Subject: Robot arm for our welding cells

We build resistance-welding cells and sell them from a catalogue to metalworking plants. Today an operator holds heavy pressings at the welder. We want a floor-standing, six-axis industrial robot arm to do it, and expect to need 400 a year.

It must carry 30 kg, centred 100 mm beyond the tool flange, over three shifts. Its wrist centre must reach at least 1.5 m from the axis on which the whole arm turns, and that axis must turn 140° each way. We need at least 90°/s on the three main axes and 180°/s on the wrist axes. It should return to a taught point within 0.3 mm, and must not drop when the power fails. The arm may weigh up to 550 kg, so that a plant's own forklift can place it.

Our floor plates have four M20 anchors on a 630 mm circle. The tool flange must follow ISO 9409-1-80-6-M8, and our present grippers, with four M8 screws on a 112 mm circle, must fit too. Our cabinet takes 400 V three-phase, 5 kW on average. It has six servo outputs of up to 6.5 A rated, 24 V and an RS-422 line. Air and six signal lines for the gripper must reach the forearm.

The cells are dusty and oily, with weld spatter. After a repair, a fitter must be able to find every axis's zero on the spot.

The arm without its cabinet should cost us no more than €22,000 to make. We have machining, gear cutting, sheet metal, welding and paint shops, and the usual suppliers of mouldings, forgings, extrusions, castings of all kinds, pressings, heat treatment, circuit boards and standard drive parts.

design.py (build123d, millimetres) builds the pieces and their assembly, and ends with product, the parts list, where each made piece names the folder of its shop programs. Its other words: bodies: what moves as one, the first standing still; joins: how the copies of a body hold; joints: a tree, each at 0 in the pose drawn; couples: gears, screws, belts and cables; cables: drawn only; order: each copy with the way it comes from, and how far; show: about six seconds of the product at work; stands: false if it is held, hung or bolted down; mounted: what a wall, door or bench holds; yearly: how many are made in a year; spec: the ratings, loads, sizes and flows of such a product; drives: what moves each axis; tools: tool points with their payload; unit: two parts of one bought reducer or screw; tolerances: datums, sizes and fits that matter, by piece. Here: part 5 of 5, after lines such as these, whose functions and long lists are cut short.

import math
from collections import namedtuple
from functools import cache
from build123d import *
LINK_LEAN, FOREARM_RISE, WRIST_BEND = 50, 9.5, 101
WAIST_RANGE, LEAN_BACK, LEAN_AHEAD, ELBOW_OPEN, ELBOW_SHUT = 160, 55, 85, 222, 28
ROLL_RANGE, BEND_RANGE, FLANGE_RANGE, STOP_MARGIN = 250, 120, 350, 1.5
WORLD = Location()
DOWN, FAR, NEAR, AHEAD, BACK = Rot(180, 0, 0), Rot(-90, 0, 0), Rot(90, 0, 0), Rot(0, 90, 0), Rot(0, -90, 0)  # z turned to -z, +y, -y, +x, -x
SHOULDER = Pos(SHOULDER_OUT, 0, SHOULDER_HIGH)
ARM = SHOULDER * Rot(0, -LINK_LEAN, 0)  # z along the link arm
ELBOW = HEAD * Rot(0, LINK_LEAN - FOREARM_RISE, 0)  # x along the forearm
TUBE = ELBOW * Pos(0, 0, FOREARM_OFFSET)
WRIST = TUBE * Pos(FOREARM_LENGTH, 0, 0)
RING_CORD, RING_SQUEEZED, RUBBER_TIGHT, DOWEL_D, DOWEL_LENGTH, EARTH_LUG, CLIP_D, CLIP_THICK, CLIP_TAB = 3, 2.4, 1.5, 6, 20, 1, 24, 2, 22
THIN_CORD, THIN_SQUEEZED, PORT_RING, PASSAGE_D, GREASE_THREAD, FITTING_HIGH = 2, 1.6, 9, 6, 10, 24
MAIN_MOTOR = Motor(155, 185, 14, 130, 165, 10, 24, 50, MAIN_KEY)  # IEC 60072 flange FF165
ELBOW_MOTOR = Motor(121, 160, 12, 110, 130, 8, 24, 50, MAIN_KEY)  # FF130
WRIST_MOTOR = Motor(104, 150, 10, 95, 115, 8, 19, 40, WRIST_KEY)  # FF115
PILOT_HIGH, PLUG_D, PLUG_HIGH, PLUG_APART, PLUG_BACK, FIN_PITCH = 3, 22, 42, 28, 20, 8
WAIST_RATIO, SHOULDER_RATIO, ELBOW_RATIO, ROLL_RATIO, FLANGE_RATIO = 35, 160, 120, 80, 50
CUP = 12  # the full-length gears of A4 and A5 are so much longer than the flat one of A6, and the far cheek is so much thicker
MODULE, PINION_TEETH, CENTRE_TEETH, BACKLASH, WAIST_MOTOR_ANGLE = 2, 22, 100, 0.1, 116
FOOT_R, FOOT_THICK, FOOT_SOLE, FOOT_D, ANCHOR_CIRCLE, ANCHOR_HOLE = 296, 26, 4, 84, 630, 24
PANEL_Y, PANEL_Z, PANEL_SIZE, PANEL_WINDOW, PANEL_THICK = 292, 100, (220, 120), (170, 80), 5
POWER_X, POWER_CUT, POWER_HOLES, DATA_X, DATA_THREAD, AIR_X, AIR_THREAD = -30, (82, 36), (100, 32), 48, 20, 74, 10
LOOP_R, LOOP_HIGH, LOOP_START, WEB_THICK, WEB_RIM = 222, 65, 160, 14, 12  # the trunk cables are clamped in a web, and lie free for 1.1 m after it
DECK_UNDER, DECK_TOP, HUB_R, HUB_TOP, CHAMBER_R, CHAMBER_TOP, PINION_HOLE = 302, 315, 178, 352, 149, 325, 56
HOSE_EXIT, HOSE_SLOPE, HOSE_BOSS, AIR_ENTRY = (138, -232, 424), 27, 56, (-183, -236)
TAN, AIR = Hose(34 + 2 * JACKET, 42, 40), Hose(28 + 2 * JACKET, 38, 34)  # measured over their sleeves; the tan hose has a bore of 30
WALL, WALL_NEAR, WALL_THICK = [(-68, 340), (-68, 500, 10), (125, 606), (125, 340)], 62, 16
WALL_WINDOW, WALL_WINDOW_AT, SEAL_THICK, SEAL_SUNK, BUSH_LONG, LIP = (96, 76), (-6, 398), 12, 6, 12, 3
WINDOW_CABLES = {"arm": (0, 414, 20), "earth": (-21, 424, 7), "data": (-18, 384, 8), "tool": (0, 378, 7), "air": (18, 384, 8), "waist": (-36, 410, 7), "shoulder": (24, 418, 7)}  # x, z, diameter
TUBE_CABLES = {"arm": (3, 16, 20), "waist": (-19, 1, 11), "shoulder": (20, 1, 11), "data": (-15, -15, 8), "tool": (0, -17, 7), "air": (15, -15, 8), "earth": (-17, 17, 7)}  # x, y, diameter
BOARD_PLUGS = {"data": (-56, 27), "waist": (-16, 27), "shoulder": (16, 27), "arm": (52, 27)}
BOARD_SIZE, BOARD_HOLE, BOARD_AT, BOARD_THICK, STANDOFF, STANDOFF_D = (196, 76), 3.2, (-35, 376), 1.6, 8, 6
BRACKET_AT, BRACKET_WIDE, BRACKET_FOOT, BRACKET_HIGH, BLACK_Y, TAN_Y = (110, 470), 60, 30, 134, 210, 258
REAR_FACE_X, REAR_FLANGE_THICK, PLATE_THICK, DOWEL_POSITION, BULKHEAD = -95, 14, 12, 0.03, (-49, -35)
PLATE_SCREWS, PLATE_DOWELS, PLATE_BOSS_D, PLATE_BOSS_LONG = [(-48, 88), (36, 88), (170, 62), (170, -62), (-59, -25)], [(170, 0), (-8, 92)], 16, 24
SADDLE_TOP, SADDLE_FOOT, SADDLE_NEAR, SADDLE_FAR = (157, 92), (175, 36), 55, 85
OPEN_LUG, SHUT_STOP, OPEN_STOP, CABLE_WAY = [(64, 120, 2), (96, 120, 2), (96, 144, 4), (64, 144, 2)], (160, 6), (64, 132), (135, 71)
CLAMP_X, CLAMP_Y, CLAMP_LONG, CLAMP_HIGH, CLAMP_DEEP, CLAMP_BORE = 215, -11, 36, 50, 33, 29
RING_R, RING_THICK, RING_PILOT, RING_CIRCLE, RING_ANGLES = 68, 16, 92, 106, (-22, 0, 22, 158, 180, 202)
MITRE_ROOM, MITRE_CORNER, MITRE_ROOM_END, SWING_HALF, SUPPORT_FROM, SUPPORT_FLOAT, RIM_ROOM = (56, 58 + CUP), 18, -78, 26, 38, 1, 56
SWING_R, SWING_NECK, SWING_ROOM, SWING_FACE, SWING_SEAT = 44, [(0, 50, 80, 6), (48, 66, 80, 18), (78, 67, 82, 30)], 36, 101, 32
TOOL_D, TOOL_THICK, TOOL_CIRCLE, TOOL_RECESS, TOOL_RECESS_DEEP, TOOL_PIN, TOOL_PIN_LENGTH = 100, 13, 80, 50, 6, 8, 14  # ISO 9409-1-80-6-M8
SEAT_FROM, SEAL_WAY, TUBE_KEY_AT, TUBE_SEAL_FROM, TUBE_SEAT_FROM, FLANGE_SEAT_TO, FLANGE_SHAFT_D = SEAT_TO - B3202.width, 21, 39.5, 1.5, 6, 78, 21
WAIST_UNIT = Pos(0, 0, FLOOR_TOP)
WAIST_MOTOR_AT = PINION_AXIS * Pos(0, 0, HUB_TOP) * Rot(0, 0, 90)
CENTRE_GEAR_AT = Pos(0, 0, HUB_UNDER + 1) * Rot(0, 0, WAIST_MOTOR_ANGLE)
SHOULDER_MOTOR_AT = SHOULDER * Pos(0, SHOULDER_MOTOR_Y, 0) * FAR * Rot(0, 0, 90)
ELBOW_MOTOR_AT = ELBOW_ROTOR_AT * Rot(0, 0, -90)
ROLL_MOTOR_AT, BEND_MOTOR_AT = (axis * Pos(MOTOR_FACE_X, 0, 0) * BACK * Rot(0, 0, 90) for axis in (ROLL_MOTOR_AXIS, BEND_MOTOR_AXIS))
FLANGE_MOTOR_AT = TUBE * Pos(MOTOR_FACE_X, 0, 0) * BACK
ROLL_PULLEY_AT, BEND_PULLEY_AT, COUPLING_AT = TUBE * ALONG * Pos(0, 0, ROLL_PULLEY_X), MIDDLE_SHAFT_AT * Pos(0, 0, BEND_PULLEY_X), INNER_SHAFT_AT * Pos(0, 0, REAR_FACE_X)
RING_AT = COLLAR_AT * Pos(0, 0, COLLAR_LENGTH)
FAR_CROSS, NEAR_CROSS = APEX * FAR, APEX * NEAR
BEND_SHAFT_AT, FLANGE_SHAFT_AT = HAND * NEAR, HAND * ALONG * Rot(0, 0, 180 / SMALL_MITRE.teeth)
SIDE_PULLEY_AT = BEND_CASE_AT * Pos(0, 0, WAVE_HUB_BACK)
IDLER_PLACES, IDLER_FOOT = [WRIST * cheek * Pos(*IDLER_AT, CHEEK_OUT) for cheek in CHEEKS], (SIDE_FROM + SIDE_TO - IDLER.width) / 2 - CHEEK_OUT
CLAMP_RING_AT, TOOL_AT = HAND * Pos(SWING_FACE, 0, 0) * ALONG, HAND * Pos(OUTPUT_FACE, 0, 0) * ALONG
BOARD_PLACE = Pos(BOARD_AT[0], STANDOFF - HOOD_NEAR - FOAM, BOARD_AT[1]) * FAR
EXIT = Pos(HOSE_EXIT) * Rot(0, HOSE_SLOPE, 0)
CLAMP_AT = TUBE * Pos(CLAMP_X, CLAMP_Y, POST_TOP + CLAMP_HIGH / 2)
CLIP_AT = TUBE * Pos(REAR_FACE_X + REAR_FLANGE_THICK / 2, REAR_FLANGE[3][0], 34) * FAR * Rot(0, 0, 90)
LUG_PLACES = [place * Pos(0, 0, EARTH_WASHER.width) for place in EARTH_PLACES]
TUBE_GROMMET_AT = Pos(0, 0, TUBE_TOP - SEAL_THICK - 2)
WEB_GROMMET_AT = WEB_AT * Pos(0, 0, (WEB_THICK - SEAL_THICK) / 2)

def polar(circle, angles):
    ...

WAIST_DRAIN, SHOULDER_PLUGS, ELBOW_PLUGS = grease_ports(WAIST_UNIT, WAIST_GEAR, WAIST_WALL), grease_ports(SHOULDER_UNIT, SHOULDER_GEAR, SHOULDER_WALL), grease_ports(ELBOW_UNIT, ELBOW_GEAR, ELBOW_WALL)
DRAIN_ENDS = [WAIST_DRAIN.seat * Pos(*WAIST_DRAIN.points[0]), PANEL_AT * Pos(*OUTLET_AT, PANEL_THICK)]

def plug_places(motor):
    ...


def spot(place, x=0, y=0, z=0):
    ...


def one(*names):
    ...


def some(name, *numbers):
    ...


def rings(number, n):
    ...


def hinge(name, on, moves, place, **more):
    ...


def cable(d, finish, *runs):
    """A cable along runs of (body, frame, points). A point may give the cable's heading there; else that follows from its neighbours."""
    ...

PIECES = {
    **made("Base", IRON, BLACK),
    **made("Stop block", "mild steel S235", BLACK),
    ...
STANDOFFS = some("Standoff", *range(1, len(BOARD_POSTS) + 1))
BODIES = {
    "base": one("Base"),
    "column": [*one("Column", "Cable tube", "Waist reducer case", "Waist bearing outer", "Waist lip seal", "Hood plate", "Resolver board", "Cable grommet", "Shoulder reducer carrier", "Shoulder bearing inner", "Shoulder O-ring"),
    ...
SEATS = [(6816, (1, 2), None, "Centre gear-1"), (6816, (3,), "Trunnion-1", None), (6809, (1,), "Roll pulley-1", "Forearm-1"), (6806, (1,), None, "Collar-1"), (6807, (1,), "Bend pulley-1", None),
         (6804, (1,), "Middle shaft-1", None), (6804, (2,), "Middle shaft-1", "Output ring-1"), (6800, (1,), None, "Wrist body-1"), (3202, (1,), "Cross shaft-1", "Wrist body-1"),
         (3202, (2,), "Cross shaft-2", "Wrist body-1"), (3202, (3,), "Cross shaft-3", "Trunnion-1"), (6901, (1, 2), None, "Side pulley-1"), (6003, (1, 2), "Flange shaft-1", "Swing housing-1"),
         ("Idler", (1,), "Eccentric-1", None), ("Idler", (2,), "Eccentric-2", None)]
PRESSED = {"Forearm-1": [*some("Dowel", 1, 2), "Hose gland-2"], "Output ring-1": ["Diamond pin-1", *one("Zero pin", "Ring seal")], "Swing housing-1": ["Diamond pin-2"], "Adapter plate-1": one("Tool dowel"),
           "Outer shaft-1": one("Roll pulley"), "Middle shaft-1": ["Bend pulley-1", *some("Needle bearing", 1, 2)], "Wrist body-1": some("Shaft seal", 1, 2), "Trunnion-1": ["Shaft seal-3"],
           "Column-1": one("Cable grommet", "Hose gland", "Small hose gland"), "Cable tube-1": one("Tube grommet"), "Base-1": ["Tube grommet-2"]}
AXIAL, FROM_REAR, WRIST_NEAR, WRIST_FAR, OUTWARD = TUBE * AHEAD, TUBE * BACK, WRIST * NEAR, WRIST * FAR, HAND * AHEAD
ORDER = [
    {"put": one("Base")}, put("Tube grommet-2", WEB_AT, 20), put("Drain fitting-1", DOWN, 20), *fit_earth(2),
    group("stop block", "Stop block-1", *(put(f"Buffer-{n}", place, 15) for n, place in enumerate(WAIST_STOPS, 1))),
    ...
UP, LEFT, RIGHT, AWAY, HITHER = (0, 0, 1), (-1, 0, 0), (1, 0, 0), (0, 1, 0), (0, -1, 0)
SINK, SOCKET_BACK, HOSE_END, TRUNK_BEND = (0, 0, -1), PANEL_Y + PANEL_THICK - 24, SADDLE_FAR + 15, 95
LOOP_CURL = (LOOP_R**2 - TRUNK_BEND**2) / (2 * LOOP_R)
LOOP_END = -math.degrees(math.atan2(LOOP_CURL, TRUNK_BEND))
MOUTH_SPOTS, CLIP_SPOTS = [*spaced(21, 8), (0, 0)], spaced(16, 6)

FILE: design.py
def rise(name, x0, y0=SOCKET_BACK, z0=PANEL_Z):
    """From the back of a socket through the web's grommet, half round the base, and up through the cable tube: the waist's turn twists it by 145 degrees a metre."""
    x, y, _ = TUBE_CABLES[name]
    arc = lambda r, angles: [(*p, LOOP_HIGH + x, (-p[1], p[0], 0)) for p in polar(2 * (r + y), angles)]
    return [("base", WORLD, [(x0, y0, z0, HITHER)]), ("base", WEB_GROMMET_AT, [(x, y, 0, UP)]), ("base", WORLD, arc(LOOP_R, (210, 265, LOOP_END))),
            ("base", Pos(TRUNK_BEND, -LOOP_CURL), arc(LOOP_CURL, (25, 90))), ("base", WORLD, [(x, y, LOOP_HIGH + TRUNK_BEND, UP)]), ("column", TUBE_GROMMET_AT, [(x, y, 0, UP), (x, y, SEAL_THICK, UP)])]


def window(name, heading):
    x, z, _ = WINDOW_CABLES[name]
    return [(x, y - WALL_NEAR, z, heading) for y in (SEAL_SUNK, SEAL_SUNK + SEAL_THICK)[::heading[1]]]


def into_hood(name, *points):
    """From the top of the cable tube, in a quarter turn through the wall's grommet."""
    (x, y, _), (inside, outside) = TUBE_CABLES[name], window(name, HITHER)
    return "column", WORLD, [(x, y, inside[2] + inside[1] - y, UP), inside, outside, *points]


def into_plug(body, at, size, k):
    return body, at * plug_places(size)[k], [(0, 0, PLUG_HIGH, SINK)]


def at_board(plug, heading):
    return "column", BOARD_PLACE * Pos(*BOARD_PLUGS[plug]), [(0, 0, BOARD_THICK + 10, heading)]


def at_lug(body, k, heading=LEFT):
    return body, LUG_PLACES[k], [(18, 0, 3.5, heading)]


def through_cover(y, below, *above):
    return "link arm", ARM, [below, *((0, -y, z, UP) for z in BRACKET_AT), *above]


def from_hose(k, *points):
    return "forearm", ELBOW, [(CABLE_WAY[0] + MOUTH_SPOTS[k][0], HOSE_END, CABLE_WAY[1] + MOUTH_SPOTS[k][1], AWAY), *points]


def wrist_cable(at, plug, mouth, clip, *points):
    ring = CLIP_AT * Pos(CLIP_TAB, 0, CLIP_D / 2 + CLIP_THICK) * NEAR
    return cable(*((8, DARK), (7, GREY))[plug], from_hose(mouth), ("forearm", ring, [(*CLIP_SPOTS[clip], 0, SINK)]), ("forearm", TUBE, points), into_plug("forearm", at, WRIST_MOTOR, plug))


DARK, GREY, BLUE, EARTH = "black rubber", "#55585c plastic", "#2f86c8 plastic", "#9cb81e plastic"
CABLES = [
    # Power to A1 and A2, and to the arm: its four cables are one bundle as far as the tan hose
    cable(11, DARK, *rise("waist", POWER_X - 25), ("column", WORLD, [(-28, -3, 421), (-91, -37, 506), (-157, -47, 517), (-188, -1, 519)]), into_plug("column", WAIST_MOTOR_AT, MAIN_MOTOR, 0)),
    cable(11, DARK, *rise("shoulder", POWER_X + 25), ("column", WORLD, [(36, 7, 386), (68, 11, 422), (142, 15, 470), (197, 61, 511), (255, 181, 552)]), into_plug("column", SHOULDER_MOTOR_AT, MAIN_MOTOR, 0)),
    cable(20, DARK, *rise("arm", POWER_X), into_hood("arm", (15, -133, 382), (77, -187, 363)), ("column", EXIT, [(0, 6, -10, UP)])),
    # Data to the board; tool signals and air to the black hose
    cable(8, GREY, *rise("data", DATA_X - 4, PANEL_Y - 7), into_hood("data"), at_board("data", SINK)),
    cable(7, GREY, *rise("tool", DATA_X + 4, PANEL_Y - 7), into_hood("tool", (-41, -131, 383), (-134, -192, 374), (AIR_ENTRY[0] + 5, AIR_ENTRY[1] - 3, DECK_TOP, SINK))),
    cable(8, BLUE, *rise("air", AIR_X, PANEL_Y - 7), into_hood("air", (-15, -114, 359), (-144, -180, 365), (AIR_ENTRY[0] - 5, AIR_ENTRY[1] + 3, DECK_TOP, SINK))),
    # Resolvers of A1 and A2, and of the arm: its four cables are one bundle as far as the tan hose
    cable(7, GREY, at_board("waist", UP), ("column", WORLD, [*window("waist", AWAY), (-56, -7, 440), (-132, -13, 524), (-198, 1, 544), (-211, 44, 533)]), into_plug("column", WAIST_MOTOR_AT, MAIN_MOTOR, 1)),
    cable(7, GREY, at_board("shoulder", UP), ("column", WORLD, [*window("shoulder", AWAY), (59, -4, 436), (147, 4, 488), (210, 62, 526), (283, 182, 557)]), into_plug("column", SHOULDER_MOTOR_AT, MAIN_MOTOR, 1)),
    cable(17, GREY, at_board("arm", UP), ("column", WORLD, [(33, -214, 350), (71, -204, 357), (112, -227, 375)]), ("column", EXIT, [(0, -8, -10, UP)])),
    # The tan hose, whose loops are 30 to 40 longer than shoulder and elbow need at their worst angles, and the black one
    cable(TAN.d, "#8a7040 plastic", ("column", EXIT, [(0, 0, -10, UP), (0, 0, BUSH_LONG + LIP, UP)]), ("column", WORLD, [(177, -236, 479), (271, -243, 552), (318, -267, 643)]),
          through_cover(TAN_Y, (-11, -273, -10)),
          ("forearm", ELBOW, [(69, -288, -82), (44, -283, -14), (48, -246, 47), (76, -188, 79), (125, -104, 73), *((CABLE_WAY[0], y, CABLE_WAY[1], AWAY) for y in (-SADDLE_NEAR, HOSE_END))])),
    cable(AIR.d, DARK, ("column", WORLD, [*((*AIR_ENTRY, z, SINK) for z in (DECK_TOP, DECK_UNDER - LIP)), (-125, -283, 179), (19, -331, 178), (204, -292, 247), (283, -251, 367), (311, -225, 490), (305, -210, 642)]),
          through_cover(BLACK_Y, (-33, -210, 10), (-14, -211, 534)),
          ("forearm", TUBE, [(-46, -210, -217), (-85, -182, -106), (-51, -145, -16), (10, -101, 48), (83, -52, 102)]), ("forearm", CLAMP_AT, [(x, 0, 0, RIGHT) for x in (-CLAMP_LONG / 2, CLAMP_LONG)])),
    # Power and resolver cables of A3 to A6
    cable(8, DARK, from_hose(7, (114, 182, 103), (56, 199, 145)), into_plug("forearm", ELBOW_MOTOR_AT, ELBOW_MOTOR, 0)),
    cable(7, GREY, from_hose(0, (119, 191, 108), (29, 219, 146)), into_plug("forearm", ELBOW_MOTOR_AT, ELBOW_MOTOR, 1)),
    wrist_cable(ROLL_MOTOR_AT, 0, 6, 0, (-190, 245, -44)),
    wrist_cable(ROLL_MOTOR_AT, 1, 8, 1, (-190, 242, -24)),
    wrist_cable(BEND_MOTOR_AT, 0, 1, 2, (-190, 245, 29)),
    wrist_cable(BEND_MOTOR_AT, 1, 2, 3, (-190, 242, 50)),
    wrist_cable(FLANGE_MOTOR_AT, 0, 5, 5, (-161, 181, 107), (-180, 66, 130), (-222, 26, 125)),
    wrist_cable(FLANGE_MOTOR_AT, 1, 3, 4, (-148, 172, 92), (-190, 95, 129), (-221, 14, 133)),
    # Earth leads from the power socket to its plate, the base and the column; from there into the tan hose, which that lead leaves for the link arm at the upper bracket and for the forearm at its end
    cable(7, EARTH, ("base", WORLD, [(POWER_X - 35, SOCKET_BACK, PANEL_Z - 10, HITHER), (-51, 248, 85), (-22, 249, 75), (5, 282, 70)]), at_lug("base", 0)),
    cable(7, EARTH, ("base", WORLD, [(POWER_X - 15, SOCKET_BACK, PANEL_Z + 12, HITHER), (-44, 190, 132)]), at_lug("base", 1)),
    cable(7, EARTH, *rise("earth", POWER_X - 35, z0=PANEL_Z + 10), ("column", WORLD, [(-24, 14, 366), (-47, 4, 380), (-73, -5, 364)]), at_lug("column", 2)),
    cable(7, EARTH, at_lug("column", 3, RIGHT), ("column", WORLD, [(-62, -14, 372), (-34, -8, 406), *window("earth", HITHER), (-5, -135, 408), (70, -205, 385)]), ("column", EXIT, [(-10, 0, -10, UP)])),
    cable(7, EARTH, ("link arm", ARM, [(0, -TAN_Y, BRACKET_AT[1]), (26, -246, 420), (28, -205, 335), (12, -168, 262)]), at_lug("link arm", 4)),
    cable(7, EARTH, from_hose(4, (120, 128, 56), (106, 128, 28), (92, 104, 26)), at_lug("forearm", 5)),
    # The tube that drains the waist gear
    cable(8, "#d8d2c0 plastic", ("base", DRAIN_ENDS[0], [(0, 0, FITTING_HIGH, UP)]), ("base", WORLD, [(36, 135, 88)]), ("base", DRAIN_ENDS[1], [(0, 0, -12, UP)])),
    *(cable(6, DARK, ("forearm", CLAMP_AT, [(CLAMP_LONG, y, z)]), ("forearm", TUBE, run))
      for y, z, run in ((0, 8, [(300, -22, 124), (379, -45, 76), (418, -68, 15)]), (-6, 0, [(290, -22, 112), (345, -48, 62), (408, -68, 10)]), (0, -8, [(285, -24, 90), (340, -52, 46), (400, -68, 4)]))),
    cable(4, "#d8d2c0 plastic", ("forearm", TUBE, [(-83, -190, -100), (-52, -162, -12), (-23, -140, 36), (30, -100, 111), (104, -55, 164), (203, -20, 176), (250, -8, 146)])),
    cable(4, BLUE, ("forearm", TUBE, [(-50, -222, -212), (-92, -200, -105), (-50, -164, -17), (4, -116, 58), (99, -60, 130), (186, -18, 145)])),
]

product = {
    "name": "Six-axis industrial robot arm, 30 kg",
    "yearly": 400,
    "pieces": PIECES,
    "bodies": BODIES,
    "joins": [["Cover side-1", "Cable cover-1", "weld"], *([copy, seat, "press"] for seat, copies in PRESSED.items() for copy in copies),
              *([ring, seat, "press"] for number, copies, *seats in SEATS for n in copies for ring, seat in zip(rings(number, n), seats) if seat),
              *([standoff, "Hood plate-1", "weld"] for standoff in STANDOFFS),
              *([clip, seat, "snap"] for clip, seat in (("Circlip-1", "Wrist body-1"), ("Circlip-2", "Wrist body-1"), ("Circlip-3", "Trunnion-1"), ("Circlip-4", "Swing housing-1"))),
              *([f"{name}-{n}", f"Hose bracket-{n}", "snap"] for name in ("Hose grommet", "Small hose grommet") for n in (1, 2))],
    "joints": [
        hinge("waist", "base", "column", WAIST_UNIT, range=[-WAIST_RANGE, WAIST_RANGE]),
        hinge("shoulder", "column", "link arm", SHOULDER * FAR, range=[LINK_LEAN - LEAN_BACK, LINK_LEAN + LEAN_AHEAD]),
        hinge("elbow", "link arm", "forearm", ELBOW * FAR, range=[-ELBOW_OPEN, ELBOW_SHUT]),
        hinge("roll", "forearm", "wrist", RING_AT, range=[-ROLL_RANGE, ROLL_RANGE]),
        hinge("bend", "wrist", "swing housing", WRIST_FAR, range=[-BEND_RANGE - WRIST_BEND, BEND_RANGE - WRIST_BEND]),
        hinge("flange", "swing housing", "flange", TOOL_AT, range=[-FLANGE_RANGE, FLANGE_RANGE]),
        hinge("centre gear", "column", "centre gear", CENTRE_GEAR_AT),
        hinge("waist rotor", "column", "waist rotor", WAIST_MOTOR_AT),
        hinge("shoulder rotor", "column", "shoulder rotor", SHOULDER_MOTOR_AT),
        hinge("elbow rotor", "forearm", "elbow rotor", ELBOW_MOTOR_AT),
        hinge("outer shaft", "forearm", "outer shaft", ROLL_PULLEY_AT),
        hinge("roll rotor", "forearm", "roll rotor", ROLL_MOTOR_AT * DOWN),
        hinge("side pulley", "wrist", "side pulley", SIDE_PULLEY_AT),
        hinge("far cross shaft", "wrist", "far cross shaft", FAR_CROSS * Pos(0, 0, SEAT_FROM + CUP)),
        hinge("middle shaft", "wrist", "middle shaft", RING_AT * Pos(0, 0, RING_THICK)),
        hinge("bend rotor", "forearm", "bend rotor", BEND_MOTOR_AT * DOWN),
        hinge("flange shaft", "swing housing", "flange shaft", FLANGE_SHAFT_AT * Pos(0, 0, SWING_SEAT)),
        hinge("bend shaft", "swing housing", "bend shaft", BEND_SHAFT_AT * Pos(0, 0, SEAT_FROM)),
        hinge("near cross shaft", "wrist", "near cross shaft", NEAR_CROSS * Pos(0, 0, SEAT_FROM)),
        hinge("inner shaft", "wrist", "inner shaft", WRIST * Pos(MITRE_ROOM_END, 0, 0) * AHEAD),
        *(hinge(name, "wrist", name, place * Pos(0, 0, IDLER_FOOT)) for name, place in zip(("near idler", "far idler"), IDLER_PLACES)),
    ],
    # Each couple gives its stage with the axes before it at rest. Rolling the wrist also carries A5 and A6 along, and bending it A6
    "couples": [
        {"follows": "centre gear", "drive": "waist", "ratio": WAIST_RATIO, "between": ["Waist reducer input-1", "Waist reducer carrier-1"], "unit": True},
        {"follows": "waist rotor", "drive": "centre gear", "ratio": -CENTRE_TEETH / PINION_TEETH, "between": one("Pinion", "Centre gear")},
        {"follows": "shoulder rotor", "drive": "shoulder", "ratio": -SHOULDER_RATIO, "between": one("Shoulder reducer input", "Shoulder reducer case"), "unit": True},
        {"follows": "elbow rotor", "drive": "elbow", "ratio": ELBOW_RATIO, "between": one("Elbow reducer input", "Elbow reducer carrier"), "unit": True},
        {"follows": "outer shaft", "drive": "roll", "ratio": -ROLL_RATIO, "between": one("Wave generator", "Flexspline"), "unit": True},
        {"follows": "roll rotor", "drive": "outer shaft", "between": one("Motor pulley", "Roll pulley"), "belt": "Rear belt-1"},
        {"follows": "side pulley", "drive": "bend", "ratio": -ROLL_RATIO, "between": ["Wave generator-2", "Flexspline-2"], "unit": True},
        {"follows": "far cross shaft", "drive": "side pulley", "between": one("Cross pulley", "Side pulley"), "belt": "Side belt-1"},
        {"follows": "middle shaft", "drive": "far cross shaft", "ratio": 1, "between": one("Tube mitre gear", "Cross mitre gear")},
        {"follows": "bend rotor", "drive": "middle shaft", "between": one("Short motor pulley", "Bend pulley"), "belt": "Rear belt-2"},
        {"follows": "flange shaft", "drive": "flange", "ratio": -FLANGE_RATIO, "between": one("Flange wave generator", "Flange flexspline"), "unit": True},
        {"follows": "bend shaft", "drive": "flange shaft", "ratio": -1, "between": some("Small mitre gear", 3, 4)},
        {"follows": "near cross shaft", "drive": "bend shaft", "between": ["Cross pulley-2", "Trunnion pulley-1"], "belt": "Side belt-2"},
        {"follows": "inner shaft", "drive": "near cross shaft", "ratio": 1, "between": some("Small mitre gear", 1, 2)},
        {"follows": "near idler", "drive": "near cross shaft", "between": ["Idler outer ring-1", "Cross pulley-2"], "belt": "Side belt-2", "crossed": True},
        {"follows": "far idler", "drive": "far cross shaft", "between": ["Idler outer ring-2", "Cross pulley-1"], "belt": "Side belt-1", "crossed": True},
    ],
    "drives": [
        {"joint": "waist", "by": ["Main motor stator-1", "Main motor rotor-1"], "rated": 900, "peak": 1800, "speed": 110, "brake": True},
        {"joint": "shoulder", "by": ["Main motor stator-2", "Main motor rotor-2"], "rated": 1250, "peak": 2500, "speed": 110, "brake": True},
        {"joint": "elbow", "by": ["Elbow motor stator-1", "Elbow motor rotor-1"], "rated": 650, "peak": 1300, "speed": 150, "brake": True},
        {"joint": "roll", "by": ["Wrist motor stator-1", "Wrist motor rotor-1"], "rated": 180, "peak": 360, "speed": 220, "brake": True},
        {"joint": "bend", "by": ["Wrist motor stator-2", "Wrist motor rotor-2"], "rated": 150, "peak": 300, "speed": 220, "brake": True, "with": "roll"},
        {"joint": "flange", "by": ["Wrist motor stator-3", "Wrist motor rotor-3"], "rated": 80, "peak": 160, "speed": 300, "brake": True, "with": "roll"},  # and with the bend
    ],
    "tools": [{"on": "Adapter plate-1", "at": spot(TOOL_AT, z=TOOL_THICK + 100), "payload_kg": 30}],
    # Rails, all from the cabinet: six three-phase servo outputs on a 560 V link (A1 and A2 6.5 A rated and 13 A peak, A3 4.5 and 9 A, A4 to A6 2.4 and 4.8 A), 24 V 4 A for the
    # brakes, and earth, through the power socket; 24 V 0.5 A and RS-422 for the resolver board, and six tool signals, through the data socket; air at 6 bar, through the coupling.
    # Each motor's power cable (4 x 1.5 mm2 for A1 and A2, 4 x 0.75 mm2 for the others, and a brake pair) runs from the power socket to its first plug. The cable from its second plug brings resolver and thermistor
    # to the board, which excites the resolvers with 7 V at 8 kHz. Those of A3 to A6 share the tan hose. The black hose brings air and tool lines to the forearm.
    # The cabinet's two-channel stop circuit opens the drives' contactors and the brake rail, so that the springs set all six brakes.
    "cables": CABLES,

    # The motor plate's two dowels are round: in each piece their holes are reamed in one set-up, to a close position
    "tolerances": {"Forearm": {"features": [{"at": [REAR_FACE_X + REAR_FLANGE_THICK / 2, y, z], "position": DOWEL_POSITION} for y, z in PLATE_DOWELS]},
                   "Motor plate": {"features": [{"at": [z, y, -PLATE_THICK / 2], "position": DOWEL_POSITION} for y, z in PLATE_DOWELS]}},
    "order": ORDER,
    "show": [
        {"move": {"waist": -50, "shoulder": 70, "elbow": -45, "bend": -45}, "seconds": 1.5},
        {"move": {"shoulder": 90, "elbow": -55, "bend": -55, "flange": 90}, "seconds": 0.8},
        {"move": {"shoulder": 45, "elbow": -50, "bend": -10}, "seconds": 0.8},
        {"move": {"waist": 60, "shoulder": 75, "elbow": -85, "roll": 180, "bend": -140, "flange": -270}, "seconds": 1.8},
        {"move": {"waist": 0, "shoulder": 0, "elbow": 0, "roll": 0, "bend": 0, "flange": 0}, "seconds": 1.6},
    ],
    "stands": False,
    "mounted": ["Base-1"],
    "spec": {"grams": 460000, "volts": 400, "watts": 5000, "mates": [["Tool flange-1", f"PCD {TOOL_CIRCLE}"], ["Base-1", f"PCD {ANCHOR_CIRCLE}"]],
             "flows": [{"of": "grease", "bore": PASSAGE_D - 1, **{end: spot(plugs.seat, *p, -plugs.length - 3) for end, p in zip(("in", "out"), plugs.points)}} for plugs in (SHOULDER_PLUGS, ELBOW_PLUGS)]},
}
